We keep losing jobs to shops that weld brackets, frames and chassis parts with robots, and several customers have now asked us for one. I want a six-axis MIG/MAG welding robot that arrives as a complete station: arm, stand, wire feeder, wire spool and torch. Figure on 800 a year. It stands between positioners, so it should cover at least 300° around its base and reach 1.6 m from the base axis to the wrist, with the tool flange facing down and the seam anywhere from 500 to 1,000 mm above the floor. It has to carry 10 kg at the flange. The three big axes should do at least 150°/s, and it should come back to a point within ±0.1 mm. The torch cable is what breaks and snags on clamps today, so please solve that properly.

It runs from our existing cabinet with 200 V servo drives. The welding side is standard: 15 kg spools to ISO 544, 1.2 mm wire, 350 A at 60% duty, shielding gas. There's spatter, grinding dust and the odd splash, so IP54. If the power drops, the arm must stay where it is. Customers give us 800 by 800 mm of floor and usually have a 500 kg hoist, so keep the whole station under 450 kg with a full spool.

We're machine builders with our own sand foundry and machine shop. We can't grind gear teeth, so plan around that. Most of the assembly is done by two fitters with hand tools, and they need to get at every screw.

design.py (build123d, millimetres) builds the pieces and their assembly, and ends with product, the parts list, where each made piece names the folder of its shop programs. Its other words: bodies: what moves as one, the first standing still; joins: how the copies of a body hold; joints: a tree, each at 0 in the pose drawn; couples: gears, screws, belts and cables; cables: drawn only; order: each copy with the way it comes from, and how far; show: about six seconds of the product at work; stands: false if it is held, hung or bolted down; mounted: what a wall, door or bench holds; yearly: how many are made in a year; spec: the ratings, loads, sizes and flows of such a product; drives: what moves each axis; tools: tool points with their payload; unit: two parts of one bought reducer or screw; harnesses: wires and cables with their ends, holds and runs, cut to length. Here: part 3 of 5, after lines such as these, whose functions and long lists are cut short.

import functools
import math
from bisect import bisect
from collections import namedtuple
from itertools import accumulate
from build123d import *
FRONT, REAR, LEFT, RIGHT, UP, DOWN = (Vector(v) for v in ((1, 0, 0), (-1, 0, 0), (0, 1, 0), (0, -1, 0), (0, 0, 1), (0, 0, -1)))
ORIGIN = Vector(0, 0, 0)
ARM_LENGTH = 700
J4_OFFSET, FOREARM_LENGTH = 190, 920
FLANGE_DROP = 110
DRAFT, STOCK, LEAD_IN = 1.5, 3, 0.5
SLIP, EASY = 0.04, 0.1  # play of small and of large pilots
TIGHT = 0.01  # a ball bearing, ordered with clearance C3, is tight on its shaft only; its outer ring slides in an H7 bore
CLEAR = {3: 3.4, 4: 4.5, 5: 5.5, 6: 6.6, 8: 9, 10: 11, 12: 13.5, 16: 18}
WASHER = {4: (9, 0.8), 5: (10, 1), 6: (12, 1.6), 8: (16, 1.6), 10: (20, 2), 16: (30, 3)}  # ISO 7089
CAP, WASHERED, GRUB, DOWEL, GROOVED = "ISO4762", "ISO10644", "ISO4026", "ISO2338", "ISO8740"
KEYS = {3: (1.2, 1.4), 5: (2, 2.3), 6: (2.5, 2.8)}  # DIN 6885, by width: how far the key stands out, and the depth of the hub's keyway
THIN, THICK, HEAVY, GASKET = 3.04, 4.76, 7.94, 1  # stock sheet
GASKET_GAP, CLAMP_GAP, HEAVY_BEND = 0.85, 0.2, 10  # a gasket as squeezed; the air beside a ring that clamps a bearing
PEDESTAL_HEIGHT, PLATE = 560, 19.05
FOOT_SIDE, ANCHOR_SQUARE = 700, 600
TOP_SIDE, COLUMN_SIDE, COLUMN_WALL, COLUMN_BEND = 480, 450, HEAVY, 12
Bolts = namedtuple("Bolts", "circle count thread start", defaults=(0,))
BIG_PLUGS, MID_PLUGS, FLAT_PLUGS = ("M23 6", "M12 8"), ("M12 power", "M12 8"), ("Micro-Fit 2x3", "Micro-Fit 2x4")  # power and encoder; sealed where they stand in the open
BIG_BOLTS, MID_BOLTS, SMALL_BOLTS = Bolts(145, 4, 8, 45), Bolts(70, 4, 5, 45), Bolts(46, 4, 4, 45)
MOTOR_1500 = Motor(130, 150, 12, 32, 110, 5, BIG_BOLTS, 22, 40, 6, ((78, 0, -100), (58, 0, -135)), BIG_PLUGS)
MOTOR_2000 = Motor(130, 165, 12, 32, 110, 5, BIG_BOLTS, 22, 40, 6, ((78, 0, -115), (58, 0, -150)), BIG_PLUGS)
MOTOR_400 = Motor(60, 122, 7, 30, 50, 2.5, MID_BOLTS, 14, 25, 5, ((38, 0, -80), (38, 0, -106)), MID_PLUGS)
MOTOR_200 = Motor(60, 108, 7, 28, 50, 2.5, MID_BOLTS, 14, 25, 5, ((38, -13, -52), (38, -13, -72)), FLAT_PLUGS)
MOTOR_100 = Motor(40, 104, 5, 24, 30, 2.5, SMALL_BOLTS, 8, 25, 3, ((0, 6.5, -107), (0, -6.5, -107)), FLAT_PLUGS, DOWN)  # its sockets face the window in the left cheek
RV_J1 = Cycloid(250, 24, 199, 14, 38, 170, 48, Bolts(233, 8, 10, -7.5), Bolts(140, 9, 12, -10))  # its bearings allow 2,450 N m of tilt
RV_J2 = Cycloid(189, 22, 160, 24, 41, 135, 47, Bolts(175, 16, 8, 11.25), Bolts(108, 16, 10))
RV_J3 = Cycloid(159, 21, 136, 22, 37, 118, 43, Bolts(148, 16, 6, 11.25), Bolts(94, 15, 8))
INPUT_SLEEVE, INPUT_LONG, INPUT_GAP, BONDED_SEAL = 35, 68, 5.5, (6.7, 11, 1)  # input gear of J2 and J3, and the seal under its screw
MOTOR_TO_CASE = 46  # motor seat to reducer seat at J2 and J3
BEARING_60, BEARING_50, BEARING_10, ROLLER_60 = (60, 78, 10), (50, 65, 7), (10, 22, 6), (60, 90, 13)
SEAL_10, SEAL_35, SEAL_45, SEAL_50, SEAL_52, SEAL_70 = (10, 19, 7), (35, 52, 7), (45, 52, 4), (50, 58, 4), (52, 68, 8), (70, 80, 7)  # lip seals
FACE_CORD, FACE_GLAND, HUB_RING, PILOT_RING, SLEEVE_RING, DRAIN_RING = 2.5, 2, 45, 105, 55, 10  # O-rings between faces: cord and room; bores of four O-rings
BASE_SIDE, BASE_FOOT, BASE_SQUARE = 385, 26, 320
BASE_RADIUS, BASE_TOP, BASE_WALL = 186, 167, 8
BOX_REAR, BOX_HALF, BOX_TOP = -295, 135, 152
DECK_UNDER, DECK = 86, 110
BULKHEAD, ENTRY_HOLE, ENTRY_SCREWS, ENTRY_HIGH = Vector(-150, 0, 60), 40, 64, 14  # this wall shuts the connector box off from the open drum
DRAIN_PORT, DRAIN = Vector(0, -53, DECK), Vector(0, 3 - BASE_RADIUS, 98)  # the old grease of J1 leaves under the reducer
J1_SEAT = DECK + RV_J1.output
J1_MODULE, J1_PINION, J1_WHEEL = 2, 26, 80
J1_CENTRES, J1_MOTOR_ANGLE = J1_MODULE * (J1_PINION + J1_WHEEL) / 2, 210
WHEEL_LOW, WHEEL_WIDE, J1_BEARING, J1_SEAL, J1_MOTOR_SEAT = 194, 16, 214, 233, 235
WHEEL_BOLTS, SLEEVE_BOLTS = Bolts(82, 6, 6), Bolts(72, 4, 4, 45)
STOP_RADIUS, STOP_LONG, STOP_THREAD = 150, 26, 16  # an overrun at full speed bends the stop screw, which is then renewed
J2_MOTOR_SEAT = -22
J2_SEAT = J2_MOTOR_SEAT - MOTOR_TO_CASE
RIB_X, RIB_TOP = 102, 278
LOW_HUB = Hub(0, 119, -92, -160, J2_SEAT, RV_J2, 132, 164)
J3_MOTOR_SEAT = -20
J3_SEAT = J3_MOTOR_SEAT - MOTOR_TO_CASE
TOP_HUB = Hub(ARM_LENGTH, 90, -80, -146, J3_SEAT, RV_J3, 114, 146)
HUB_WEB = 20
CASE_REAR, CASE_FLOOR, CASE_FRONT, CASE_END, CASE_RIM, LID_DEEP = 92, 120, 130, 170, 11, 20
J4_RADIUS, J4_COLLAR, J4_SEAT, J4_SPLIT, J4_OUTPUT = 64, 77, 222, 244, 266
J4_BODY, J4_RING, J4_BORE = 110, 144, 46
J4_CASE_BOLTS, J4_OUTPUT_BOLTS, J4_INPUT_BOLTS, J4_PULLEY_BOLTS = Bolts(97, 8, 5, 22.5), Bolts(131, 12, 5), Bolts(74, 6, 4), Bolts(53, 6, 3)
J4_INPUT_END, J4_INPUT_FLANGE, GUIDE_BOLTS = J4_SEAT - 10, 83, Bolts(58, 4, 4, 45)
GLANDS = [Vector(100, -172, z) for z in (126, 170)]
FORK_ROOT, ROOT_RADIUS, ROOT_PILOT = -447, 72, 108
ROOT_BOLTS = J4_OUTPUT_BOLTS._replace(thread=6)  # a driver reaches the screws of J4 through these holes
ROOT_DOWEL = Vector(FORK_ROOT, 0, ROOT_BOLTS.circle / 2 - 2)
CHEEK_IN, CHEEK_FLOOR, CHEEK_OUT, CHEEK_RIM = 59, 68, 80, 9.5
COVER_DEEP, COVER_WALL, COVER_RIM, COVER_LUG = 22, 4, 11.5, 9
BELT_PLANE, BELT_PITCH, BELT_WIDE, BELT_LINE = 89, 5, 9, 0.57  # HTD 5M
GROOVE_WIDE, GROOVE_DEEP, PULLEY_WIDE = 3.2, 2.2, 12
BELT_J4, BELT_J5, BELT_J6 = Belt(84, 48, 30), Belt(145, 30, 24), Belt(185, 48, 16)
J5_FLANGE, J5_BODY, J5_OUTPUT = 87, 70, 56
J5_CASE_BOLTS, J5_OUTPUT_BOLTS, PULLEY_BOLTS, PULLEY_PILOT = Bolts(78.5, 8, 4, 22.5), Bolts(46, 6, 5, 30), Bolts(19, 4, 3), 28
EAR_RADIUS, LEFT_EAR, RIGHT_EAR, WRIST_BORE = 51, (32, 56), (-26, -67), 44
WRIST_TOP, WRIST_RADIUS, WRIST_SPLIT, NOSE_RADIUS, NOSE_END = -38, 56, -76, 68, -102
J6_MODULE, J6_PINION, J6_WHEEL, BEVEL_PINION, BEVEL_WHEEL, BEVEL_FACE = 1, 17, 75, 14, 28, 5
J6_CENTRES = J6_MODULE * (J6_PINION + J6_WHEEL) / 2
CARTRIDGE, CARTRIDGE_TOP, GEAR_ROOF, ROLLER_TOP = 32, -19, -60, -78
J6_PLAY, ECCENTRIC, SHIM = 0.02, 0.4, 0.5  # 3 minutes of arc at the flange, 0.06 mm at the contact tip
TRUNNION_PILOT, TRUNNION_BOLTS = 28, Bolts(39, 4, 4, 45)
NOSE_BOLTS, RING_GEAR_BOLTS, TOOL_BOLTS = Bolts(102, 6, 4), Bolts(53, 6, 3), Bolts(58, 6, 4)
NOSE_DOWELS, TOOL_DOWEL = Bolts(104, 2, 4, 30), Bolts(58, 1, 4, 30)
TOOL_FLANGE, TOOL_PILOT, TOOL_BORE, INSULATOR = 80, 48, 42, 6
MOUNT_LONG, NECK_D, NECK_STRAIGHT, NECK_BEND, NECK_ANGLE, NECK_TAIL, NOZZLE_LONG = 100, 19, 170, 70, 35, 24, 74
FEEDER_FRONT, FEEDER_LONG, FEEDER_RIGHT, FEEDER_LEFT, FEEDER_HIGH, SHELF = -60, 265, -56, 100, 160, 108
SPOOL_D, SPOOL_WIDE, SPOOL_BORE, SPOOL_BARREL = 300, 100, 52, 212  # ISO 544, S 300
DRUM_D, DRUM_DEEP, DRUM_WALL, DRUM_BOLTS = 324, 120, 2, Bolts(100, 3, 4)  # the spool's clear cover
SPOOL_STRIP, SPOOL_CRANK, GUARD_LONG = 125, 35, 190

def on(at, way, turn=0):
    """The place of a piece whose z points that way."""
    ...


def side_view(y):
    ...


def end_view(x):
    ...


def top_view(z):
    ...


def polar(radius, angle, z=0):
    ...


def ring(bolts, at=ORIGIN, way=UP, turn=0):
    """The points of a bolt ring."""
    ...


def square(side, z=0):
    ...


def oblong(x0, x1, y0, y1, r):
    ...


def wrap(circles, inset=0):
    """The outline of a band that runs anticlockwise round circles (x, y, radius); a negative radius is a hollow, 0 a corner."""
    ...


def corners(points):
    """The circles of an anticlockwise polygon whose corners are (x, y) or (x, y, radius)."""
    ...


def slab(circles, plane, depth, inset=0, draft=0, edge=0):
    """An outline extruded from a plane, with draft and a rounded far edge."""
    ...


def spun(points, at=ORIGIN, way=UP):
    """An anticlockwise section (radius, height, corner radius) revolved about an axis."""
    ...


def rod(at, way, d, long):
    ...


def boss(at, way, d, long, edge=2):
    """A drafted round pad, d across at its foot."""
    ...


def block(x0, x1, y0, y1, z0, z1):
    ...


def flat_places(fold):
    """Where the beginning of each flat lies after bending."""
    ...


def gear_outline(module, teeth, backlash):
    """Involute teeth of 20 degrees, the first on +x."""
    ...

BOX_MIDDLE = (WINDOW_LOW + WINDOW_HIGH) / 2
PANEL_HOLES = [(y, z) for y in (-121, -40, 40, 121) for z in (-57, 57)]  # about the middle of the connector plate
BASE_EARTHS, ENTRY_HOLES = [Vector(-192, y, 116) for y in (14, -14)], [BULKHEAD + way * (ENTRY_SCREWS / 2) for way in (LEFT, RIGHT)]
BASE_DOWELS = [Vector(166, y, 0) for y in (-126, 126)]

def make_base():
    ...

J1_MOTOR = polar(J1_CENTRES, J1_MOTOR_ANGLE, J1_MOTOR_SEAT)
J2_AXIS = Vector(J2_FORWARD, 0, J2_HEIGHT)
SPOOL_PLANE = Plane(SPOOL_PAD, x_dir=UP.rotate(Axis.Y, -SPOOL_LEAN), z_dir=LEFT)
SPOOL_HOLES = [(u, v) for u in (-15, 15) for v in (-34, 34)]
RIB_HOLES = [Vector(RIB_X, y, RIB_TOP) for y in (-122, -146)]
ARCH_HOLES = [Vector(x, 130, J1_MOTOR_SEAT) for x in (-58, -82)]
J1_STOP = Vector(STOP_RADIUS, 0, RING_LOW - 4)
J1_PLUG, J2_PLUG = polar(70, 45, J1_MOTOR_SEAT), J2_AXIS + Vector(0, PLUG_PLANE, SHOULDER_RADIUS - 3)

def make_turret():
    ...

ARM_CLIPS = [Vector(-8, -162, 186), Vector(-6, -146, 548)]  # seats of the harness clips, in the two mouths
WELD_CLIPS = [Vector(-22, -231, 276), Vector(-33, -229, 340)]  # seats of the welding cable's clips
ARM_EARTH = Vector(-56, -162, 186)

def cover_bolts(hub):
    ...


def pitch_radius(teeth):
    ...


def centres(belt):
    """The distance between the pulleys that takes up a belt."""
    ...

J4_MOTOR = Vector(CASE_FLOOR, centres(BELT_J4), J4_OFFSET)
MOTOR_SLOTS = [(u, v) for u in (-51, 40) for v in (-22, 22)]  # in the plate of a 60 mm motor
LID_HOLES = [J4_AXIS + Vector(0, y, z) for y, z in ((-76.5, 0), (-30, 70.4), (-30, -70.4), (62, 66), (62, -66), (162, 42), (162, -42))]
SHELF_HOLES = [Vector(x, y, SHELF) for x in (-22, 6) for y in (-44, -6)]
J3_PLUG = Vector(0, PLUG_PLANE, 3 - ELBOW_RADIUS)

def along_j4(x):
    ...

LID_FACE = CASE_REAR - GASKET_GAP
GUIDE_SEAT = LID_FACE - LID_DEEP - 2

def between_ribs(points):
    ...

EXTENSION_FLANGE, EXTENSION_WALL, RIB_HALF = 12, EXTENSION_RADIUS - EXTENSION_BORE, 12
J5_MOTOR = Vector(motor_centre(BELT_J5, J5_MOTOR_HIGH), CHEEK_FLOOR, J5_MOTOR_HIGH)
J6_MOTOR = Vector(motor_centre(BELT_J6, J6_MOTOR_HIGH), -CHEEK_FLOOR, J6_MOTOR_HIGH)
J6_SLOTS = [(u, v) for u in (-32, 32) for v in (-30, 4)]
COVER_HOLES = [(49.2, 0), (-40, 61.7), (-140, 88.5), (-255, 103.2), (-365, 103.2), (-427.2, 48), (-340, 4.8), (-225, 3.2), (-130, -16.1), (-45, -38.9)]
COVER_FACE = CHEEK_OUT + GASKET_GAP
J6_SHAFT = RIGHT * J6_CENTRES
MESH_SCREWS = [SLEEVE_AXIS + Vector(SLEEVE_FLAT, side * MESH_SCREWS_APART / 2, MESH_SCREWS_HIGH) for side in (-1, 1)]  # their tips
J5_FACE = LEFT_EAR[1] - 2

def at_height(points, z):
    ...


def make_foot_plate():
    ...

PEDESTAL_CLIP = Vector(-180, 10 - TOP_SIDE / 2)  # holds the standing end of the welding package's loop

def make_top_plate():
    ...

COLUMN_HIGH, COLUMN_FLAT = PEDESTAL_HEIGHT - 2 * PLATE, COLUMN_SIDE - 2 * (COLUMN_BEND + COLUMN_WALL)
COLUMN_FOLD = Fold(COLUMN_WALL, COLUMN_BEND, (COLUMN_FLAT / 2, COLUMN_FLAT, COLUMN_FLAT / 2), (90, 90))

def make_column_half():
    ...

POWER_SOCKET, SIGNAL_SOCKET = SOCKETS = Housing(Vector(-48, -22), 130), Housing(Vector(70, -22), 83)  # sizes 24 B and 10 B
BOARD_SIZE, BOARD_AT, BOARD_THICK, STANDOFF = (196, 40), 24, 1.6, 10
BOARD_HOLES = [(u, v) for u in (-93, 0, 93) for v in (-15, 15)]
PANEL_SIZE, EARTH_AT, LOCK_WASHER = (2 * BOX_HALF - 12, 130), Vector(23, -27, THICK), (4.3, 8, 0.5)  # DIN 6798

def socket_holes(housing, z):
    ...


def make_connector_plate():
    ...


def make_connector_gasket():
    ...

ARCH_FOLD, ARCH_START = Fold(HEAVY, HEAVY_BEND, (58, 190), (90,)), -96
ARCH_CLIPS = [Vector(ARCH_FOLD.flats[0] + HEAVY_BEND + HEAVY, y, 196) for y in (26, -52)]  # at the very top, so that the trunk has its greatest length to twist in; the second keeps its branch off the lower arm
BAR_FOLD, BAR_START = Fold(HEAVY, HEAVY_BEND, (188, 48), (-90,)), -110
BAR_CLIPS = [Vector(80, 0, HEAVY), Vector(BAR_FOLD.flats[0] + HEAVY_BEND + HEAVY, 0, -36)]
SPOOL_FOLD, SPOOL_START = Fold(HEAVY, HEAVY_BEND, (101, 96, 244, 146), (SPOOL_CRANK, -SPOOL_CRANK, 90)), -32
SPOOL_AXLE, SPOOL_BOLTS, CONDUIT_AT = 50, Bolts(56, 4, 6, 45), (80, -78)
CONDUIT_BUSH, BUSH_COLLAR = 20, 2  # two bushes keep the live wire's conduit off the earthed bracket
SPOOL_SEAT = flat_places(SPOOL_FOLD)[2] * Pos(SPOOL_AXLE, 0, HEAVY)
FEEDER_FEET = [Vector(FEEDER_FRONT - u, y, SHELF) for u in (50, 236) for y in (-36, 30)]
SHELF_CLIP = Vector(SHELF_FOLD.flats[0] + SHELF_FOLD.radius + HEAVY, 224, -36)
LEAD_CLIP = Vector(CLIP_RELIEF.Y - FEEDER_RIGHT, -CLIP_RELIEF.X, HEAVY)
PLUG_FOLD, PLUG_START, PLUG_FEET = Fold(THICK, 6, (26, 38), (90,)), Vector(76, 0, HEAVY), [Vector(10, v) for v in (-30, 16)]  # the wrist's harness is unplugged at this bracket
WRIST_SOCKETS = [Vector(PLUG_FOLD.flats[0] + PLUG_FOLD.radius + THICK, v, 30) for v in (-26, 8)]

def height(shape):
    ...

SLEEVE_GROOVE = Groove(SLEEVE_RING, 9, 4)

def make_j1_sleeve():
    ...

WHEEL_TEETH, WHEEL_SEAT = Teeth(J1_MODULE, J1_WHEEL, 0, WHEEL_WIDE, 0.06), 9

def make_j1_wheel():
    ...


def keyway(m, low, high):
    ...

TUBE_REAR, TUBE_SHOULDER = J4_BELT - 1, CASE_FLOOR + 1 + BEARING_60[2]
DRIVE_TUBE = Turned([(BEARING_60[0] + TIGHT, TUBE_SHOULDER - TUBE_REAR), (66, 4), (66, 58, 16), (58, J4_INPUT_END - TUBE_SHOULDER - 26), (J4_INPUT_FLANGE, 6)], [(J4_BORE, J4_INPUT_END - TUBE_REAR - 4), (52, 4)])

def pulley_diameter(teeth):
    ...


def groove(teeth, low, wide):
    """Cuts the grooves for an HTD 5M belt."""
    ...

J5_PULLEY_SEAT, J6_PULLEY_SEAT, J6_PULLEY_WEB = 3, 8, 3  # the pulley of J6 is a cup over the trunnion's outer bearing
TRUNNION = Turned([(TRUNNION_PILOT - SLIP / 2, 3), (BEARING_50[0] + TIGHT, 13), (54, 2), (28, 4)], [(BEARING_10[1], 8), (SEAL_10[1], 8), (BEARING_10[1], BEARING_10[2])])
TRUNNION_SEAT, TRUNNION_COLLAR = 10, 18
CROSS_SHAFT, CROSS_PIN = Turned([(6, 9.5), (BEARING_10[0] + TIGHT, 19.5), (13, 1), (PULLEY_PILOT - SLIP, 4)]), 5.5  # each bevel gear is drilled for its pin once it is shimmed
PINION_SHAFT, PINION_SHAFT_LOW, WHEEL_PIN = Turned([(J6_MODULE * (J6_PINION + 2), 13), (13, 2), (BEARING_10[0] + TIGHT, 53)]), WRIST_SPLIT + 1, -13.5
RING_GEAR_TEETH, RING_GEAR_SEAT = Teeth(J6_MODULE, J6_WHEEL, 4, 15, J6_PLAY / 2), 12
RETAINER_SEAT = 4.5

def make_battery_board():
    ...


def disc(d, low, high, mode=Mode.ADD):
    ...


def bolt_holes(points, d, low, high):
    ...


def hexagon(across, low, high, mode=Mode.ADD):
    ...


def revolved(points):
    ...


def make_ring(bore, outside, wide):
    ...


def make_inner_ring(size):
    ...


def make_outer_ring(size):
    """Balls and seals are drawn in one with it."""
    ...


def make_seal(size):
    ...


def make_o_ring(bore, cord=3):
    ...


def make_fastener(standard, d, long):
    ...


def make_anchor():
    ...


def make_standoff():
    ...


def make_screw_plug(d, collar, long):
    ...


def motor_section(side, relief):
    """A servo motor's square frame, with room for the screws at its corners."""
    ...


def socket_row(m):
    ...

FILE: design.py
@functools.cache
def make_motor(m):
    """Flange face on z = 0, shaft upward; stator, brake and encoder lie below."""
    half, brake = m.side / 2, m.cap - m.length
    with BuildPart() as motor:
        add(slab(oblong(-half, half, -half, half, m.side / (7 if m.plugs == BIG_PLUGS else 10)), top_view(-m.flange), m.flange))
        add(slab(motor_section(m.side, m.side * 0.19), top_view(brake), -brake - m.flange))
        add(block(-half - 1, half + 1, -half - 1, half + 1, brake * 0.64, brake * 0.64 + 1) - block(0.6 - half, half - 0.6, 0.6 - half, half - 0.6, brake, 0), mode=Mode.SUBTRACT)
        add(boss(UP * brake, DOWN, min(m.side * 0.9, 96), m.cap, m.side / 16))
        disc(m.pilot - SLIP, 0, m.pilot_high)
        for at, d in zip(m.sockets, (23 if m.plugs == BIG_PLUGS else 15, 15)):
            add(slab(oblong(-8, 8, -6, 6, 1), Plane(at, x_dir=socket_row(m), z_dir=m.facing), -16) if m.plugs == FLAT_PLUGS else rod(at, REAR, d, 18))
        if m.plugs != FLAT_PLUGS:
            add([boss(p, DOWN, 6, 2, 1) for p in ring(Bolts(m.side * 0.52, 4, 3, 45), DOWN * m.length)])  # screws of the encoder's cap
        bolt_holes(ring(m.bolts), CLEAR[m.bolts.thread], -m.flange, 0)
        disc(m.shaft + 4.1, 8 - m.length, m.pilot_high, Mode.SUBTRACT)
        disc(m.side * 0.5 + 1, brake * 0.6 - 0.1, 0.1 - m.flange, Mode.SUBTRACT)
    return motor.part


@functools.cache
def make_rotor(m):
    with BuildPart() as rotor:
        disc(m.shaft - SLIP / 2, 0, m.shaft_long)
        chamfer(rotor.edges().sort_by(Axis.Z)[-1], LEAD_IN)
        disc(m.shaft + 4, 9 - m.length, m.pilot_high + 0.5)
        disc(m.side * 0.5, (m.cap - m.length) * 0.6, -m.flange)
        add(block(0, m.shaft / 2 + KEYS[m.key][0], SLIP / 4 - m.key / 2, m.key / 2 - SLIP / 4, 10, m.shaft_long - 3))
        if m.plugs == BIG_PLUGS:
            disc(6, m.shaft_long - 16, m.shaft_long, Mode.SUBTRACT)
        else:
            add(block(-m.shaft, 1 - m.shaft / 2, -m.shaft, m.shaft, 5, m.shaft_long), mode=Mode.SUBTRACT)  # flat for the set screw, which only keeps the pulley from sliding
    return rotor.part


O_RING_AT = -7


def make_cycloid_case(unit):
    with BuildPart() as case:
        disc(unit.body - EASY, -unit.behind, unit.ahead)
        chamfer(case.edges().filter_by(GeomType.CIRCLE), 1)
        disc(unit.flange, 0, unit.flange_long)
        add(Pos(0, 0, O_RING_AT - 2) * make_ring(unit.body - 5, unit.body + 2, 4), mode=Mode.SUBTRACT)
        disc(unit.carrier + 0.06, -unit.behind, unit.ahead, Mode.SUBTRACT)
        disc(unit.carrier + 10.1, 0, unit.flange_long, Mode.SUBTRACT)  # the discs and the two main bearings run here
        bolt_holes(ring(unit.case_bolts), CLEAR[unit.case_bolts.thread], 0, unit.flange_long)
    return case.part


def make_cycloid_carrier(unit, bore):
    with BuildPart() as carrier:
        disc(unit.carrier - SLIP, -22, unit.output)
        chamfer(carrier.edges().filter_by(GeomType.CIRCLE), LEAD_IN)
        disc(unit.carrier + 10, 0.05, unit.flange_long - 0.05)
        disc(bore, -22, unit.output, Mode.SUBTRACT)
        bolt_holes(ring(unit.output_bolts), unit.output_bolts.thread, unit.output - 19, unit.output)
    return carrier.part


def make_j1_carrier():
    plain = make_cycloid_carrier(RV_J1, BEARING_60[0] + 0.1)
    with BuildPart() as carrier:
        add(plain)
        bolt_holes(ring(SLEEVE_BOLTS), 4, RV_J1.output - 10, RV_J1.output)
        bolt_holes([RIGHT * DRAIN_PORT.Y], 8, -22, RV_J1.output)  # the grease's way past discs and cranks
    return carrier.part


def make_centre_gear():
    """z = 0 on the seat of the J1 wheel."""
    with BuildPart() as gear:
        disc(BEARING_60[0] + TIGHT, -36, J1_BEARING + BEARING_60[2] - WHEEL_LOW)
        chamfer(gear.edges().sort_by(Axis.Z)[-1], LEAD_IN)
        disc(96, -11.95, 0)
        disc(54, -36, 50, Mode.SUBTRACT)
        bolt_holes(ring(WHEEL_BOLTS), 6, -12, 0)
    return gear.part


def make_input_gear():
    """z = 0 on the motor's flange."""
    with BuildPart() as gear:
        disc(INPUT_SLEEVE, INPUT_GAP, MOTOR_TO_CASE)
        chamfer(gear.edges().sort_by(Axis.Z)[-1], 2)
        extrude(Pos(0, 0, MOTOR_TO_CASE) * Face(gear_outline(1.5, 18, 0.05)), amount=INPUT_GAP + INPUT_LONG - MOTOR_TO_CASE, dir=UP)
        disc(MOTOR_1500.shaft, 0, MOTOR_1500.shaft_long, Mode.SUBTRACT)
        keyway(MOTOR_1500, 0, MOTOR_1500.shaft_long)
        disc(CLEAR[6], 0, 100, Mode.SUBTRACT)
    return gear.part


J4_LONG, J4_HEADS = J4_OUTPUT - J4_SEAT, 35


def make_j4_reducer_case():
    with BuildPart() as case:
        disc(J4_BODY - SLIP, 0, J4_LONG - 3)
        disc(J4_BODY + 10, 24.05, 33.95)  # crossed rollers
        disc(56, 0, J4_LONG, Mode.SUBTRACT)
        disc(80.1, 8, 22, Mode.SUBTRACT)
        bolt_holes(ring(J4_CASE_BOLTS), CLEAR[5], 0, J4_LONG)
        bolt_holes(ring(J4_CASE_BOLTS), 9.5, J4_HEADS, J4_LONG)
    return case.part


def make_j4_reducer_output():
    with BuildPart() as output:
        disc(J4_RING - SLIP, 16, J4_LONG)
        chamfer(output.edges().filter_by(GeomType.CIRCLE), LEAD_IN)
        disc(J4_BODY + 0.06, 16, J4_LONG - 2.5, Mode.SUBTRACT)
        disc(54, 16, J4_LONG, Mode.SUBTRACT)
        bolt_holes(ring(J4_CASE_BOLTS), 9.5, J4_HEADS, J4_LONG)
        disc(J4_BODY + 10.1, 24, 34, Mode.SUBTRACT)
        bolt_holes(ring(J4_OUTPUT_BOLTS), 5, J4_LONG - 11, J4_LONG)
    return output.part


def make_j4_wave_generator():
    with BuildPart() as generator:
        disc(55.9, -1, J4_LONG - 3)
        disc(80, 8.05, 21.95)
        disc(J4_INPUT_FLANGE, J4_INPUT_END - J4_SEAT, -1)
        disc(52 - SLIP, J4_INPUT_END - J4_SEAT - 3, -1)
        disc(J4_BORE, -20, J4_LONG, Mode.SUBTRACT)
        bolt_holes(ring(J4_INPUT_BOLTS), 4, -10, -1)
    return generator.part


J5_LONG, J5_INPUT = CHEEK_FLOOR - J5_FACE, BELT_PLANE - PULLEY_WIDE / 2 + J5_PULLEY_SEAT - CHEEK_FLOOR


def make_j5_reducer_case():
    """z = 0 on its seat; the output looks down."""
    with BuildPart() as case:
        disc(J5_BODY - SLIP, -10, 0)
        disc(J5_FLANGE, 0, 7)
        disc(66, 7, 14)
        disc(J5_OUTPUT + 0.06, -10, -1, Mode.SUBTRACT)
        disc(J5_OUTPUT + 6.1, -8, -3, Mode.SUBTRACT)  # crossed rollers
        disc(PULLEY_PILOT + 0.06, -1, 14, Mode.SUBTRACT)
        disc(50.1, 2, 9, Mode.SUBTRACT)
        bolt_holes(ring(J5_CASE_BOLTS), CLEAR[4], 0, 7)
    return case.part


def make_j5_reducer_output():
    with BuildPart() as output:
        disc(J5_OUTPUT - SLIP, -J5_LONG, -1.05)
        disc(J5_OUTPUT + 6, -7.95, -3.05)
        bolt_holes(ring(J5_OUTPUT_BOLTS), 5, -J5_LONG, 11 - J5_LONG)
    return output.part


def make_j5_wave_generator():
    with BuildPart() as generator:
        disc(PULLEY_PILOT - SLIP, -0.5, J5_INPUT)
        disc(50, 2.05, 8.95)
        bolt_holes(ring(PULLEY_BOLTS), 3, J5_INPUT - 7, J5_INPUT)
    return generator.part


PULLEY_HUB, PULLEY_LOW = 7.5, BELT_PLANE - CHEEK_FLOOR - 14


def make_motor_pulley(teeth, m):
    """z = 0 on the motor's flange."""
    teeth_low = PULLEY_LOW + PULLEY_HUB + 1.2
    with BuildPart() as piece:
        disc(pulley_diameter(teeth), teeth_low, teeth_low + 10.6)
        groove(teeth, teeth_low, 10.6)
        disc(pulley_diameter(teeth) + 3, teeth_low - 1.2, teeth_low)
        disc(pulley_diameter(teeth) + 3, teeth_low + 10.6, teeth_low + 11.8)
        disc(m.shaft + 12, PULLEY_LOW, teeth_low)
        disc(m.shaft, 0, 40, Mode.SUBTRACT)
        keyway(m, 0, 40)
        add(rod(UP * (PULLEY_LOW + PULLEY_HUB / 2), REAR, 4, m.shaft / 2 + 6.1), mode=Mode.SUBTRACT)
    return piece.part


def belt_lean(belt):
    return math.asin(pitch_radius(belt.driven - belt.driver) / centres(belt))


def along_belt(belt, s, out):
    """The point that lies s along the loop from the top of the driven pulley, and so far outside the pitch line."""
    lean, far = belt_lean(belt), FRONT * centres(belt)
    run = centres(belt) * math.cos(lean)
    for leaves, r0, meets, r1, angle, wrapped in ((ORIGIN, pitch_radius(belt.driven), far, pitch_radius(belt.driver), math.pi / 2 - lean, math.pi - 2 * lean),
                                                   (far, pitch_radius(belt.driver), ORIGIN, pitch_radius(belt.driven), lean - math.pi / 2, math.inf)):
        if s < run:
            return leaves + polar(r0 + out, math.degrees(angle)) + polar(s, math.degrees(angle) - 90)
        if s - run < r1 * wrapped:
            return meets + polar(r1 + out, math.degrees(angle - (s - run) / r1))
        s -= run + r1 * wrapped


def pulley_turns(belt):
    """How far the driven and the driving pulley are turned, so that their grooves take the belt's teeth."""
    top, run = 90 - math.degrees(belt_lean(belt)), centres(belt) * math.cos(belt_lean(belt))
    return top, top + math.degrees(run % BELT_PITCH / pitch_radius(belt.driver))


def make_belt(belt):
    tooth = [(-1.45, 0), (-0.8, 1.8), (0.8, 1.8), (1.45, 0)]
    back = wrap([(0, 0, pitch_radius(belt.driven) + 1.1), (centres(belt), 0, pitch_radius(belt.driver) + 1.1)])
    teeth = Wire.make_polygon([along_belt(belt, (k + 1) * BELT_PITCH + u, 0.03 - BELT_LINE - deep) for k in range(belt.teeth) for u, deep in tooth])
    with BuildPart() as piece:
        extrude(Face(back, [teeth]), amount=BELT_WIDE / 2, both=True)
    return piece.part

def make_bevel_gear(teeth, mate, bore, hub, nose, end, pin, pin_at):
    """Straight bevel gear with the apex of its cones at the origin."""
    cone, far = math.atan2(teeth, mate), J6_MODULE * math.hypot(teeth, mate) / 2
    toe, spur = 1 - BEVEL_FACE / far, J6_MODULE * teeth / 2 / math.cos(cone)
    heel = lambda up: (far * math.sin(cone) + up * math.cos(cone), up * math.sin(cone) - far * math.cos(cone))
    roll = lambda r: math.tan(a := math.acos(min(spur * math.cos(math.radians(20)) / r, 1))) - a
    flank = [(heel(up), (spur + up) * ((math.pi * J6_MODULE / 4 - J6_PLAY / 4) / spur + roll(spur) - roll(spur + up))) for up in (-1.45, -0.5, 0, 0.5, 1)]
    section = [Vector(r, half, z) for (r, z), half in flank] + [Vector(r, -half, z) for (r, z), half in flank[::-1]]
    tooth = Solid.make_loft([Wire.make_polygon([p * f for p in section]) for f in (toe + 0.01, 0.99)], ruled=True)
    root, back = heel(-1.25), heel(-1.25)[1] - 1.5 * math.sin(cone) ** 4
    with BuildPart() as gear:
        add(revolved([(bore / 2, -end), (nose / 2, -end), (nose / 2, 1 - end), (hub / 2, 1 - end), (hub / 2, back), (root[0] - 0.3, back), root, (root[0] * toe, root[1] * toe), (bore / 2, root[1] * toe)]))
        with PolarLocations(0, teeth):
            add(tooth)
        add(rod((-20, 0, pin_at), FRONT, pin, 40), mode=Mode.SUBTRACT)
    return gear.part


def make_socket(housing):
    """Heavy-duty housing with its insert; the cabinet's plug comes from above."""
    half = housing.span / 2
    with BuildPart() as socket:
        add(slab(oblong(-half - 5, half + 5, -21.5, 21.5, 4), Plane.XY, 4))
        add(slab(oblong(5 - half, half - 5, -21, 21, 4), Plane.XY, 28))
        add(block(9.5 - half, half - 9.5, -17, 17, 12, 28), mode=Mode.SUBTRACT)
        add(block(10.5 - half, half - 10.5, -16.5, 16.5, -16, 0))
        add([block(13.5 - half, half - 13.5, y, y + 4, 12, 36) for y in (-24.5, 20.5)])  # locking levers
        bolt_holes(socket_holes(housing, 0), CLEAR[4], 0, 4)
    return socket.part


SOCKET_MOUTH, SOCKET_BACK = 18, 12


def make_wrist_socket():
    with BuildPart() as socket:
        disc(20, -SOCKET_BACK, 0)
        hexagon(24, 0, 4)
        disc(23, 4, SOCKET_MOUTH)
    return socket.part


CLIP_BAND, CLIP_WIDE = 2, 15
TRUNK, BRANCH, PACKAGE, LEADS, GLAND_BORE = 27, 21, 21, 15, 21  # the clips' sizes, and the glands' insert


def clip_eye(d):
    return Vector(0, d / 2 + CLIP_BAND + 8, d / 2 + CLIP_BAND)


@functools.cache
def make_clip(d):
    """The screw stands at the origin; the bundle runs along x."""
    with BuildPart() as clip:
        add(block(-CLIP_WIDE / 2, CLIP_WIDE / 2, -8, clip_eye(d).Y - 2, 0, CLIP_BAND))
        add(rod(clip_eye(d) + REAR * (CLIP_WIDE / 2), FRONT, d + 2 * CLIP_BAND, CLIP_WIDE))
        add(rod(clip_eye(d) + REAR * CLIP_WIDE, FRONT, d, 2 * CLIP_WIDE), mode=Mode.SUBTRACT)
        disc(CLEAR[6], 0, CLIP_BAND, Mode.SUBTRACT)
    return clip.part


def make_trunk_entry():
    """Its halves close round the finished harness; the rubber insert seals in the bulkhead's hole."""
    with BuildPart() as entry:
        add(slab([(side * ENTRY_SCREWS / 2, 0, 7) for side in (-1, 1)], Plane.XY, 8))
        add(boss(ORIGIN, UP, 48, ENTRY_HIGH))
        disc(ENTRY_HOLE, -BASE_WALL, 0)
        disc(TRUNK, -BASE_WALL, ENTRY_HIGH, Mode.SUBTRACT)
        bolt_holes(ring(Bolts(ENTRY_SCREWS, 2, 5)), CLEAR[5], 0, 8)
    return entry.part


def make_gland(bore):
    with BuildPart() as gland:
        disc(32, -11, 0)
        hexagon(36, 0, 5)
        add(boss(UP * 5, UP, 35, 21, 6))
        hexagon(36, 10, 19)
        disc(bore, 0, 26, Mode.SUBTRACT)
        disc(27, -11, 10, Mode.SUBTRACT)
    return gland.part


GLAND_BEND, GLAND_ANGLE = 40, 45  # the welding package leaves outward, so that the elbow can't pinch it against the lower arm
GLAND_NUT = Pos(-GLAND_BEND, 0, 5) * Rot(0, -GLAND_ANGLE, 0) * Pos(GLAND_BEND, 0, 0)


def make_angled_gland(bore):
    with BuildPart() as gland:
        disc(32, -11, 0)
        hexagon(36, 0, 5)
        disc(27, -11, 5, Mode.SUBTRACT)
        revolve(Pos(0, 0, 5) * Face(Wire.make_circle(16), [Wire.make_circle(13.5)]), Axis((-GLAND_BEND, 0, 5), RIGHT), GLAND_ANGLE)
        add(GLAND_NUT * spun([(13.5, 0), (18, 0), (17, 16, 5), (bore / 2, 16), (bore / 2, 6)]))
    return gland.part


def make_grommet(hole, bore, wall):
    """Its collar lies on z = 0."""
    return revolved([(bore / 2, -wall, 1), (hole / 2 + 0.2, -wall), (hole / 2 + 0.2, 0), (hole / 2 + 2, 0), (hole / 2 + 2, 3, 1), (bore / 2, 3, 2)])


# The torch hangs from z = 0, the face of the insulating cup.
def make_torch_adapter():
    with BuildPart() as adapter:
        disc(72, -16, 0)
        disc(30, 0, 10)  # the torch cable's coupling
        bolt_holes(ring(TOOL_BOLTS), CLEAR[4], -16, 0)
        bolt_holes(ring(TOOL_BOLTS), 8, -16, -7)
        bolt_holes(ring(TOOL_DOWEL), 4.05, -5, 0)
    return adapter.part


def make_collision_mount():
    return revolved([(0, -MOUNT_LONG - 16), (15, -MOUNT_LONG - 16), (15, -MOUNT_LONG), (31, -MOUNT_LONG, 3), (33, -86), (31, -84), (34, -82), (35, -74), (33, -72), (37, -70), (38, -62), (36, -60), (42, -52, 3),
                     (42, -34), (41, -33), (42, -32), (42, 0), (36, 0), (36, -17), (0, -17)])


def make_neck_nut():
    with BuildPart() as nut:
        add(revolved([(10, -56), (15, -56), (17, -42), (24, -38, 3), (24, -4, 3), (20, 0), (15, 0), (15, -22), (10, -22)]))
        bolt_holes(ring(Bolts(54, 8, 0)), 9, -45, 0)
    return nut.part


NECK_END = Pos(-NECK_BEND, 0, -NECK_STRAIGHT) * Rot(0, NECK_ANGLE, 0) * Pos(NECK_BEND, 0, -NECK_TAIL)


def make_torch_neck():
    with BuildPart() as neck:
        disc(NECK_D, -NECK_STRAIGHT, -16)
        disc(27, -22, -16)
        revolve(Pos(0, 0, -NECK_STRAIGHT) * Face(Wire.make_circle(NECK_D / 2)), Axis((-NECK_BEND, 0, -NECK_STRAIGHT), LEFT), NECK_ANGLE)
        add(NECK_END * revolved([(0, -14), (8, -14), (8, 0), (12, 0), (12, 12), (NECK_D / 2, 16), (NECK_D / 2, NECK_TAIL), (0, NECK_TAIL)]))
        add(NECK_END * rod(DOWN * 14, UP, 10, 11), mode=Mode.SUBTRACT)
    return neck.part


def make_tip_holder():
    with BuildPart() as holder:
        add(revolved([(3, -46), (6.5, -46), (6.5, -14), (5, -14), (5, -5), (2, -5), (2, -37), (3, -37)]))
        add([rod(way * -8 + DOWN * 24, way, 2.5, 16) for way in (FRONT, LEFT)], mode=Mode.SUBTRACT)  # gas holes
    return holder.part


def make_contact_tip():
    return revolved([(0.65, -73), (2.5, -73), (4, -66), (4, -46), (3, -46), (3, -39), (0.65, -39)])


def make_gas_nozzle():
    return revolved([(7.5, -NOZZLE_LONG), (9, -NOZZLE_LONG), (12.5, -52), (12.5, -22), (12, -21), (12.5, -20), (12.5, 0), (8, 0), (8, -14), (10.5, -16), (10.5, -52)])


FEEDER_LOW, FEEDER_REAR = SHELF + HEAVY + 5, FEEDER_FRONT - FEEDER_LONG
FEEDER_PORTS = {"wire": Vector(FEEDER_REAR - 16, 0, J4_OFFSET), "current": Vector(FEEDER_REAR - 16, 72, 176), "gas": Vector(FEEDER_REAR - 16, 42, 150), "control": Vector(FEEDER_REAR - 16, 38, 200)}
DOOR_SPLIT, LATCH = FEEDER_LEFT - 58, oblong(FEEDER_FRONT - FEEDER_LONG / 2 - 15, FEEDER_FRONT - FEEDER_LONG / 2 + 15, FEEDER_LOW + 18, FEEDER_LOW + 58, 5)


def make_feeder():
    with BuildPart() as feeder:
        add(slab(oblong(FEEDER_RIGHT, FEEDER_LEFT - 2, FEEDER_LOW, FEEDER_LOW + FEEDER_HIGH - 2, 8), end_view(FEEDER_REAR + 2), FEEDER_LONG - 4))
        add(slab(door_section(), end_view(FEEDER_REAR), FEEDER_LONG, -9) - slab(door_section(-90), end_view(FEEDER_REAR), FEEDER_LONG, 2), mode=Mode.SUBTRACT)
        add([rod(p + UP * HEAVY, UP, 20, 10) for p in FEEDER_FEET])
        add([rod(p + UP * HEAVY, UP, 6, 12) for p in FEEDER_FEET], mode=Mode.SUBTRACT)
        add(rod(along_j4(FEEDER_FRONT - 2), FRONT, 38, 16))  # Euro torch socket, EN 60974-12
        add([rod(p, FRONT, 18, 20) for p in FEEDER_PORTS.values()])
        add([rod(along_j4(FEEDER_FRONT - 2) + Vector(0, 28, z), FRONT, 12, 14) for z in (-30, 32)])  # spare sockets for gas and signals
        add(slab(LATCH, side_view(FEEDER_LEFT - 3), -4, 4))
        add(slab(LATCH, side_view(FEEDER_LEFT), -4, edge=1) - slab(LATCH, side_view(FEEDER_LEFT + 1.5), -4, 3))  # latch of the door
    return feeder.part


def door_section(right=DOOR_SPLIT):
    top = FEEDER_LOW + FEEDER_HIGH
    return corners([(right, FEEDER_LOW - 2, 2.5), (FEEDER_LEFT, FEEDER_LOW - 2, 2.5), (FEEDER_LEFT, top - 16, 8), (FEEDER_LEFT - 22, top, 8), (right, top, 2.5)])


def make_feeder_door():
    with BuildPart() as door:
        add(slab(door_section(), end_view(FEEDER_REAR), FEEDER_LONG))
        add(slab(door_section(-90), end_view(FEEDER_REAR + 2), FEEDER_LONG - 4, 2), mode=Mode.SUBTRACT)
        add(block(FEEDER_REAR, FEEDER_REAR + 2, 0, FEEDER_LEFT - 10, FEEDER_LOW, FEEDER_LOW + FEEDER_HIGH - 20), mode=Mode.SUBTRACT)
        add(slab(LATCH, side_view(FEEDER_LEFT), 3, 4), mode=Mode.SUBTRACT)
    return door.part


# The spool's axle stands on z = 0, the face of its bracket.
SPOOL_LOW = 16


def make_spool_axle():
    with BuildPart() as axle:
        add(revolved([(0, 0), (36, 0), (36, 10), (10, 10), (10, SPOOL_LOW + SPOOL_WIDE), (15, SPOOL_LOW + SPOOL_WIDE), (15, SPOOL_LOW + SPOOL_WIDE + 10), (0, SPOOL_LOW + SPOOL_WIDE + 10)]))
        bolt_holes(ring(SPOOL_BOLTS), 6, 0, 10)
    return axle.part


def make_spool_hub():
    top = SPOOL_LOW + SPOOL_WIDE
    with BuildPart() as hub:
        add(revolved([(10.05, 12), (52, 12), (52, SPOOL_LOW), (25.8, SPOOL_LOW), (25.8, top - 2), (24, top - 2), (24, top + 16), (17, top + 16), (17, top), (10.05, top)]))
        add(rod((44.5, 0, SPOOL_LOW), UP, 9.6, 12))  # driving pin, ISO 544
    return hub.part


def make_spool_nut():
    with BuildPart() as nut:
        add(revolved([(24, 0), (42, 0), (42, 6), (34, 10), (32, 24, 4), (14, 26), (11, 42, 4), (0, 42), (0, 19), (24, 19)]))
        bolt_holes(ring(Bolts(82, 6, 0)), 24, 6, 30)
    return nut.part


def make_spool():
    r, barrel = SPOOL_D / 2, SPOOL_BARREL / 2
    with BuildPart() as spool:
        add(revolved([(SPOOL_BORE / 2, 0), (r, 0, 2), (r, 6), (barrel, 6), (barrel, SPOOL_WIDE - 6), (r, SPOOL_WIDE - 6), (r, SPOOL_WIDE, 2), (SPOOL_BORE / 2, SPOOL_WIDE)]))
        with BuildSketch(Plane.XY.offset(SPOOL_WIDE)):  # between the ribs of the flange
            Circle(r - 6)
            Circle(barrel, mode=Mode.SUBTRACT)
            with PolarLocations(r / 2, 12):
                Rectangle(r, 4, mode=Mode.SUBTRACT)
        extrude(amount=-3, mode=Mode.SUBTRACT)
        with BuildSketch(Plane.XY.offset(SPOOL_WIDE)):  # between the spokes
            Circle(barrel - 6)
            Circle(32, mode=Mode.SUBTRACT)
            with PolarLocations(r / 2, 12):
                Rectangle(r, 3, mode=Mode.SUBTRACT)
        extrude(amount=20 - SPOOL_WIDE, mode=Mode.SUBTRACT)
        add(rod((44.5, 0, 0), UP, 10, 14), mode=Mode.SUBTRACT)
    return spool.part


def make_spool_cover():
    r = DRUM_D / 2
    with BuildPart() as cover:
        add(revolved([(37, 0), (r, 0, 8), (r, DRUM_DEEP), (r - DRUM_WALL, DRUM_DEEP), (r - DRUM_WALL, DRUM_WALL, 6), (37, DRUM_WALL)]))
        add(slab(oblong(-112, -44, 20, DRUM_DEEP - 12, 8), end_view(80), r - 80), mode=Mode.SUBTRACT)  # the wire leaves here
        bolt_holes(ring(DRUM_BOLTS), CLEAR[4], 0, DRUM_WALL)
    return cover.part


def make_spool_lid():
    r = DRUM_D / 2
    with BuildPart() as lid:
        add(revolved([(46, 0), (r, 0), (r, -10), (r + DRUM_WALL, -10), (r + DRUM_WALL, DRUM_WALL, 2), (46, DRUM_WALL)]))
        with BuildSketch(Plane.XY.offset(DRUM_WALL)):
            with PolarLocations(r - 52, 12):
                Rectangle(92, 2)
        extrude(amount=2)
    return lid.part


def make_conduit_end():
    """Quick coupling with its long kink guard."""
    return revolved([(2, -22), (8, -22), (8, 0), (13, 0), (13, 30), (11, 34), (9, GUARD_LONG), (5.5, GUARD_LONG), (5.5, 20), (2, 16)])


def make_conduit_bush():
    return revolved([(8.1, -3.5), (CONDUIT_BUSH / 2, -3.5), (CONDUIT_BUSH / 2, 0), (16, 0), (16, BUSH_COLLAR), (8.1, BUSH_COLLAR)])


def make_thin_nut():
    with BuildPart() as nut:
        hexagon(24, 0, 8)
        disc(16, 0, 8, Mode.SUBTRACT)
    return nut.part


# ======== Places ========
ROBOT = Pos(0, 0, PEDESTAL_HEIGHT) * Rot(0, 0, -90)
ARM = ROBOT * Pos(J2_AXIS)
ELBOW = ARM * Pos(0, 0, ARM_LENGTH)
WRIST = ELBOW * Pos(FOREARM_LENGTH, 0, J4_OFFSET)
FLIP = Rot(180, 0, 0)


def lift(z):
    return Pos(0, 0, z)


def each(place, points, way=UP):
    return [place * on(p, way) for p in points]


def bolted(place, bolts, z, way=UP):
    return each(place, ring(bolts, UP * z), way)


def belt_places(link, belt, axis, motor, way):
    """The belt, the driven axis and the motor's shaft; the last two on the plane of the motor's flange."""
    seat, (driven, driver) = link * Plane(axis, x_dir=motor - axis, z_dir=way).location, pulley_turns(belt)
    return seat * lift(BELT_PLANE - CHEEK_FLOOR), seat * Rot(0, 0, driven), seat * Pos(centres(belt), 0, 0) * Rot(0, 0, driver)


PANEL = ROBOT * on((BOX_REAR - GASKET_GAP - THICK, 0, BOX_MIDDLE), FRONT)
BOARD = PANEL * Pos(0, BOARD_AT, THICK + STANDOFF)
SOCKET_PLACES = each(PANEL, [housing.at for housing in SOCKETS], DOWN)
EARTH_PLACES, EARTH_LUG = [PANEL * Pos(EARTH_AT), *each(ROBOT, BASE_EARTHS, REAR), ARM * on(ARM_EARTH, RIGHT)], 0.8
ENTRY = ROBOT * on(BULKHEAD, REAR)
J1_UNIT, J1_SUN = ROBOT * on(UP * J1_SEAT, DOWN), ROBOT * on(UP * WHEEL_LOW, UP, J1_MOTOR_ANGLE)
J1_PINION_PLACE = J1_SUN * Pos(J1_CENTRES, 0, 0) * Rot(0, 0, 180 / J1_PINION)
M1, J1_ROTOR = ROBOT * on(J1_MOTOR, DOWN, 90 - J1_MOTOR_ANGLE), J1_PINION_PLACE * lift(J1_MOTOR_SEAT - WHEEL_LOW) * FLIP
J2_UNIT, M2 = ARM * on(LEFT * J2_SEAT, RIGHT), ARM * on(LEFT * J2_MOTOR_SEAT, RIGHT, 180)
J3_UNIT, M3 = ELBOW * on(LEFT * J3_SEAT, RIGHT), ELBOW * on(LEFT * J3_MOTOR_SEAT, RIGHT)
J4_UNIT, M4 = ELBOW * on(along_j4(J4_SEAT), FRONT), ELBOW * on(J4_MOTOR, REAR, 90)
J5_UNIT, M5, M6 = WRIST * on(LEFT * CHEEK_FLOOR, LEFT), WRIST * on(J5_MOTOR, LEFT, 180), WRIST * on(J6_MOTOR, RIGHT, 180)
J4_BELT_PLACE, J4_INPUT, J4_ROTOR = belt_places(ELBOW, BELT_J4, along_j4(CASE_FLOOR), J4_MOTOR, REAR)
J5_BELT_PLACE, J5_INPUT_PLACE, J5_ROTOR = belt_places(WRIST, BELT_J5, LEFT * CHEEK_FLOOR, J5_MOTOR, LEFT)
J6_BELT_PLACE, J6_INPUT, J6_ROTOR = belt_places(WRIST, BELT_J6, RIGHT * CHEEK_FLOOR, J6_MOTOR, RIGHT)
J4_GENERATOR, J4_TUBE = (J4_INPUT * FLIP * lift(x - CASE_FLOOR) for x in (J4_SEAT, TUBE_REAR))
WRIST_PULLEY = lift(BELT_PLANE - PULLEY_WIDE / 2 - CHEEK_FLOOR)
TRUNNION_PLACE = WRIST * on(LEFT * (RIGHT_EAR[1] + TRUNNION.outside[0][1]), RIGHT)
CROSS_SHAFT_TIP = BELT_PLANE - PULLEY_WIDE / 2 + J6_PULLEY_SEAT - height(CROSS_SHAFT)
CROSS_SHAFT_PLACE, BEVEL_PLACE = J6_INPUT * lift(CROSS_SHAFT_TIP - CHEEK_FLOOR), J6_INPUT * lift(J6_CENTRES - CHEEK_FLOOR) * FLIP
BEVEL_END = -RIGHT_EAR[1] - 1 - SHIM - J6_CENTRES
BEVEL_TURN = math.degrees(math.atan2(J6_MOTOR.Z, J6_MOTOR.X)) + pulley_turns(BELT_J6)[0] - 270  # of the bevel pinion's first tooth, past the mesh
J6_SHAFT_TURN = 270 + 180 / BEVEL_WHEEL + BEVEL_TURN * BEVEL_PINION / BEVEL_WHEEL
J6_SHAFT_PLACE = WRIST * on(J6_SHAFT, UP, J6_SHAFT_TURN)
J6_TURN = (270 + 180 / J6_WHEEL - (J6_SHAFT_TURN - 90) * J6_PINION / J6_WHEEL) % (360 / J6_WHEEL)
TOOL = WRIST * Rot(0, 0, J6_TURN)
TORCH = TOOL * lift(-FLANGE_DROP - INSULATOR)
NECK_PLACE = WRIST * lift(-FLANGE_DROP - INSULATOR - MOUNT_LONG)
NOZZLE = NECK_PLACE * NECK_END
ARCH = ROBOT * Pos(ARCH_START, 0, J1_MOTOR_SEAT)
BAR = ROBOT * Pos(RIB_X, BAR_START, RIB_TOP) * Rot(0, 0, -90)
SHELF_PLACE = ELBOW * Pos(0, FEEDER_RIGHT, SHELF) * Rot(0, 0, 90)
SPOOL_BRACKET = ROBOT * SPOOL_PLANE.location * Pos(SPOOL_START, 0, 0)
SPOOL = SPOOL_BRACKET * SPOOL_SEAT
CONDUIT = SPOOL_BRACKET * flat_places(SPOOL_FOLD)[3] * Pos(*CONDUIT_AT, -BUSH_COLLAR) * FLIP
PLUG_BRACKET = SHELF_PLACE * Pos(PLUG_START)
WRIST_SOCKET_PLACES = each(PLUG_BRACKET, WRIST_SOCKETS, FRONT)
HUB_COVERS = [ARM * on((0, hub.outer, hub.height), RIGHT) for hub in (LOW_HUB, TOP_HUB)]
TRUNK_CLIPS = [ARCH * on(ARCH_CLIPS[0], FRONT, 90)]
BRANCH_CLIPS = [BAR * on(BAR_CLIPS[0], UP, 180), *[ARM * on(p, RIGHT, 90) for p in ARM_CLIPS], ARCH * on(ARCH_CLIPS[1] + REAR * (HEAVY + CLIP_BAND), FRONT, 90)]
PACKAGE_CLIPS = [BAR * on(BAR_CLIPS[1], FRONT, 90), *[ARM * on(p, RIGHT, -80) for p in WELD_CLIPS], SHELF_PLACE * on(SHELF_CLIP, FRONT), ROBOT * on(PEDESTAL_CLIP, UP, 180)]
LEAD_CLIPS = [SHELF_PLACE * on(LEAD_CLIP, UP, 180)]
CLIPS = {f"{name} clip-{k}": (place, d) for name, places, d in (("Trunk", TRUNK_CLIPS, TRUNK), ("Branch", BRANCH_CLIPS, BRANCH), ("Package", PACKAGE_CLIPS, PACKAGE), ("Lead", LEAD_CLIPS, LEADS))
         for k, place in enumerate(places, 1)}
CLIP_SCREWS = [place * (FLIP if name == "Branch clip-4" else lift(CLIP_BAND)) for name, (place, _) in CLIPS.items()]  # that one is turned round, to be driven from the rear
GLAND_PLACES = [ELBOW * on(p, REAR) for p in GLANDS]
BIG_BEARINGS = [ROBOT * lift(J1_BEARING), ELBOW * on(along_j4(CASE_FLOOR + 1), FRONT)]
SMALL_BEARINGS = [TRUNNION_PLACE * lift(TRUNNION.inside[0][1] - BEARING_10[2]), TRUNNION_PLACE * lift(height(TRUNNION) - BEARING_10[2]), J6_SHAFT_PLACE * lift(GEAR_ROOF), J6_SHAFT_PLACE * lift(CARTRIDGE_TOP - BEARING_10[2])]
SUPPORT_BEARING, ROLLER = WRIST * on(RIGHT * CHEEK_OUT, LEFT), WRIST * lift(ROLLER_TOP - ROLLER_60[2])
HUB_FACES = [J2_UNIT * lift(RV_J2.output), J3_UNIT * lift(RV_J3.output)]
GREASE_PLUGS = [*each(ROBOT, [J1_PLUG, J2_PLUG]), ELBOW * on(J3_PLUG, DOWN), *[face * lift(HUB_WEB) for face in HUB_FACES]]  # the inlets of J1, J2 and J3, and the outlets of J2 and J3

# Screws of joints and drives are class 12.9, torqued, with medium threadlocker. The wrist's nose, its retainer, the trunnion, the plate of the J4 motor and their screws are set in liquid gasket.
FASTENERS = {  # standard, thread, length, places
    "Base bolt": (CAP, 16, 45, each(ROBOT, square(BASE_SQUARE, BASE_FOOT - 2 + WASHER[16][1]))),
    "Base dowel": (DOWEL, 12, 30, each(ROBOT, at_height(BASE_DOWELS, -16))),
    "Panel screw": (CAP, 5, 12, each(PANEL, at_height(PANEL_HOLES, 0), DOWN)),
    "Socket screw": (CAP, 4, 8, [p for place, housing in zip(SOCKET_PLACES, SOCKETS) for p in each(place, socket_holes(housing, 4))]),
    "Entry screw": (CAP, 5, 16, each(ROBOT * Pos(-8, 0, 0), ENTRY_HOLES, REAR)),
    "Earth screw": (CAP, 4, 6, [place * lift(LOCK_WASHER[2] + EARTH_LUG) for place in EARTH_PLACES]),
    "Board screw": (CAP, 3, 6, each(BOARD, at_height(BOARD_HOLES, BOARD_THICK))),
    "J1 case screw": (CAP, 10, 40, bolted(J1_UNIT, RV_J1.case_bolts, RV_J1.flange_long)),
    "J1 output screw": (CAP, 12, 40, bolted(J1_UNIT, RV_J1.output_bolts, J1_SEAT - DECK_UNDER)),
    "Sleeve screw": (CAP, 4, 12, bolted(ROBOT, SLEEVE_BOLTS, DECK - 5, DOWN)),
    "Wheel screw": (CAP, 6, 20, bolted(J1_SUN, WHEEL_BOLTS, WHEEL_SEAT)),
    "Pinion screw": (CAP, 6, 16, [J1_PINION_PLACE * lift(-3) * FLIP]),
    "Stop screw": (CAP, STOP_THREAD, 50, each(ROBOT, [J1_STOP + DOWN * STOP_LONG], DOWN)),
    "J1 motor screw": (CAP, 8, 22, bolted(M1, BIG_BOLTS, -MOTOR_1500.flange, DOWN)),
    "J2 motor screw": (CAP, 8, 22, bolted(M2, BIG_BOLTS, -MOTOR_2000.flange, DOWN)),
    "J3 motor screw": (CAP, 8, 22, bolted(M3, BIG_BOLTS, -MOTOR_1500.flange, DOWN)),
    "Input gear screw": (CAP, 6, 45, [motor * lift(INPUT_GAP + INPUT_LONG + BONDED_SEAL[2]) for motor in (M2, M3)]),
    "J2 case screw": (CAP, 8, 35, bolted(J2_UNIT, RV_J2.case_bolts, RV_J2.flange_long)),
    "J2 output screw": (WASHERED, 10, 35, bolted(J2_UNIT, RV_J2.output_bolts, RV_J2.output + HUB_WEB)),
    "J3 case screw": (CAP, 6, 35, bolted(J3_UNIT, RV_J3.case_bolts, RV_J3.flange_long)),
    "J3 output screw": (WASHERED, 8, 35, bolted(J3_UNIT, RV_J3.output_bolts, RV_J3.output + HUB_WEB)),
    "Hub cover screw": (CAP, 4, 10, [p for cover, hub in zip(HUB_COVERS, (LOW_HUB, TOP_HUB)) for p in bolted(cover, cover_bolts(hub), THIN)]),
    "Harness bracket screw": (CAP, 6, 16, each(ROBOT * lift(HEAVY), ARCH_HOLES)),
    "Cable bar screw": (CAP, 6, 16, each(ROBOT * lift(HEAVY), RIB_HOLES)),
    "Clip screw": (CAP, 6, 10, CLIP_SCREWS),
    "Spool bracket screw": (CAP, 8, 20, each(ROBOT * SPOOL_PLANE.location, at_height(SPOOL_HOLES, HEAVY))),
    "Spool axle screw": (CAP, 6, 16, bolted(SPOOL, SPOOL_BOLTS, -HEAVY, DOWN)),
    "Spool cover screw": (WASHERED, 4, 10, bolted(SPOOL, DRUM_BOLTS, DRUM_WALL)),
    "J4 case screw": (CAP, 5, 45, bolted(J4_UNIT, J4_CASE_BOLTS, J4_HEADS)),
    "J4 output screw": (WASHERED, 5, 22, between_ribs(bolted(J4_UNIT, J4_OUTPUT_BOLTS, J4_LONG + EXTENSION_FLANGE))),
    "Drive tube screw": (CAP, 4, 12, bolted(J4_TUBE, J4_INPUT_BOLTS, height(DRIVE_TUBE) - 6, DOWN)),
    "J4 pulley screw": (CAP, 3, 12, bolted(J4_TUBE, J4_PULLEY_BOLTS, -5, DOWN)),
    "J4 motor screw": (CAP, 5, 12, bolted(M4, MID_BOLTS, -MOTOR_400.flange, DOWN)),
    "J4 plate screw": (WASHERED, 4, 12, each(M4 * Rot(0, 0, -90), at_height(MOTOR_SLOTS, THICK))),
    "Lid screw": (CAP, 4, 16, each(ELBOW * Pos(LID_FACE - COVER_LUG, 0, 0), LID_HOLES, REAR)),
    "Guide tube screw": (CAP, 4, 12, each(ELBOW, ring(GUIDE_BOLTS, along_j4(GUIDE_SEAT - 5), FRONT), REAR)),
    "Shelf screw": (CAP, 6, 20, each(ELBOW * lift(HEAVY), SHELF_HOLES)),
    "Plug bracket screw": (CAP, 6, 12, each(PLUG_BRACKET * lift(THICK), PLUG_FEET)),
    "Feeder screw": (CAP, 6, 16, each(ELBOW, FEEDER_FEET, DOWN)),
    "Fork dowel": (DOWEL, 6, 16, each(WRIST, [ROOT_DOWEL + FRONT * 9], REAR)),
    "Fork screw": (WASHERED, 6, 25, each(WRIST, between_ribs(ring(ROOT_BOLTS, FRONT * (FORK_ROOT - EXTENSION_FLANGE), FRONT)), REAR)),
    "J5 motor screw": (CAP, 5, 12, bolted(M5, MID_BOLTS, -MOTOR_200.flange, DOWN)),
    "J5 plate screw": (WASHERED, 4, 12, each(M5 * Rot(0, 0, 180), at_height(MOTOR_SLOTS, THICK))),
    "J6 motor screw": (CAP, 4, 10, bolted(M6, SMALL_BOLTS, -MOTOR_100.flange, DOWN)),
    "J6 plate screw": (WASHERED, 4, 12, each(M6 * Rot(0, 0, 180), at_height(J6_SLOTS, THICK))),
    "J5 case screw": (CAP, 4, 14, bolted(J5_UNIT, J5_CASE_BOLTS, 7)),
    "J5 output screw": (WASHERED, 5, 30, bolted(J5_UNIT, J5_OUTPUT_BOLTS, LEFT_EAR[0] - CHEEK_FLOOR, DOWN)),
    "J5 pulley screw": (CAP, 3, 10, bolted(J5_INPUT_PLACE, PULLEY_BOLTS, J5_INPUT + 5)),
    "J6 pulley screw": (CAP, 3, 6, bolted(J6_INPUT * WRIST_PULLEY, PULLEY_BOLTS, J6_PULLEY_SEAT + J6_PULLEY_WEB)),
    "Trunnion screw": (CAP, 4, 14, bolted(TRUNNION_PLACE, TRUNNION_BOLTS, TRUNNION_SEAT)),
    "Bevel pinion pin": (GROOVED, 2, 10, [CROSS_SHAFT_PLACE * on((-5, 0, CROSS_PIN), FRONT)]),
    "Bevel wheel pin": (GROOVED, 3, 16, [J6_SHAFT_PLACE * on((-8, 0, WHEEL_PIN), FRONT)]),
    "Mesh screw": (GRUB, 5, 10, each(WRIST * Pos(10, 0, 0), MESH_SCREWS, FRONT)),
    "Nose dowel": (DOWEL, 4, 12, bolted(WRIST, NOSE_DOWELS, WRIST_SPLIT - 6)),
    "Nose screw": (CAP, 4, 30, bolted(WRIST, NOSE_BOLTS, NOSE_END + RETAINER_SEAT, DOWN)),

    "Ring gear screw": (CAP, 3, 16, bolted(TOOL, RING_GEAR_BOLTS, ROLLER_TOP + RING_GEAR_SEAT)),
    "Torch screw": (CAP, 4, 20, bolted(TORCH, TOOL_BOLTS, -7, DOWN)),
    "Left cover screw": (CAP, 4, 16, each(WRIST, [(x, COVER_FACE + COVER_LUG, z) for x, z in COVER_HOLES], LEFT)),
    "Right cover screw": (CAP, 4, 16, each(WRIST, [(x, -COVER_FACE - COVER_LUG, z) for x, z in COVER_HOLES], RIGHT)),
    "Set screw": (GRUB, 4, 6, [rotor * on((-m.shaft / 2 - 5, 0, PULLEY_LOW + PULLEY_HUB / 2), REAR) for rotor, m in ((J4_ROTOR, MOTOR_400), (J5_ROTOR, MOTOR_200), (J6_ROTOR, MOTOR_100))]),
}


def copies(places, piece):
    return [place * piece for place in places]


def fasteners(name):
    return copies(FASTENERS[name][3], make_fastener(*FASTENERS[name][:3]))


if __name__ == "__main__":
    assembly = Compound(children=[
        ROBOT * lift(-PEDESTAL_HEIGHT) * make_foot_plate(),  # Foot plate-1
        *copies([ROBOT * Rot(0, 0, turn) * on((-COLUMN_SIDE / 2, 0, PLATE - PEDESTAL_HEIGHT), FRONT) * Pos(-COLUMN_FLAT / 2, 0, 0) * flat_places(COLUMN_FOLD)[1].inverse() for turn in (0, 180)], make_column_half()),  # Column half
        ROBOT * lift(-PLATE) * make_top_plate(),  # Top plate-1
        *copies(each(ROBOT, square(ANCHOR_SQUARE, PLATE - PEDESTAL_HEIGHT)), make_anchor()),  # Floor anchor
        ROBOT * make_base(),  # Base-1
        *copies(each(ROBOT, square(BASE_SQUARE, BASE_FOOT - 2)), make_ring(17, *WASHER[16])),  # Base washer
        PANEL * make_connector_plate(),  # Connector plate-1
        PANEL * lift(THICK) * make_connector_gasket(),  # Connector gasket-1
        SOCKET_PLACES[0] * make_socket(POWER_SOCKET),  # Power socket-1
        SOCKET_PLACES[1] * make_socket(SIGNAL_SOCKET),  # Socket-1
        ENTRY * make_trunk_entry(),  # Trunk entry-1
        ROBOT * on(DRAIN, RIGHT) * make_screw_plug(16, 21, 12),  # Drain plug-1
        ROBOT * Pos(DRAIN_PORT) * lift(-FACE_GLAND / 2) * make_o_ring(DRAIN_RING, FACE_CORD),  # Drain O-ring-1
        *copies(EARTH_PLACES, make_ring(*LOCK_WASHER)),  # Earth lock washer
        *copies(each(BOARD, at_height(BOARD_HOLES, -STANDOFF)), make_standoff()),  # Standoff
        BOARD * make_battery_board(),  # Battery board-1
        J1_UNIT * make_cycloid_case(RV_J1),  # J1 reducer case-1
        J1_UNIT * make_j1_carrier(),  # J1 reducer carrier-1
        J1_UNIT * lift(O_RING_AT) * make_o_ring(RV_J1.body - 5),  # J1 O-ring-1
        J1_SUN * make_centre_gear(),  # J1 centre gear-1
        J1_SUN * make_j1_wheel(),  # J1 wheel-1
        ROBOT * lift(DECK - 5) * make_j1_sleeve(),  # J1 sleeve-1
        ROBOT * lift(DECK - 5 + SLEEVE_GROOVE.low + SLEEVE_GROOVE.wide / 2) * make_o_ring(SLEEVE_RING),  # Sleeve O-ring-1
        *copies(BIG_BEARINGS, make_inner_ring(BEARING_60)),  # Bearing 6812 inner
        *copies(BIG_BEARINGS, make_outer_ring(BEARING_60)),  # Bearing 6812 outer
        ROBOT * lift(J1_SEAL) * FLIP * make_seal(SEAL_52),  # J1 seal-1
        ROBOT * make_turret(),  # Turret-1
        ROBOT * on(J1_STOP, DOWN) * make_ring(STOP_THREAD, 30, STOP_LONG),  # Stop sleeve-1
        *copies(GREASE_PLUGS, make_screw_plug(10, 14, 8)),  # Grease plug
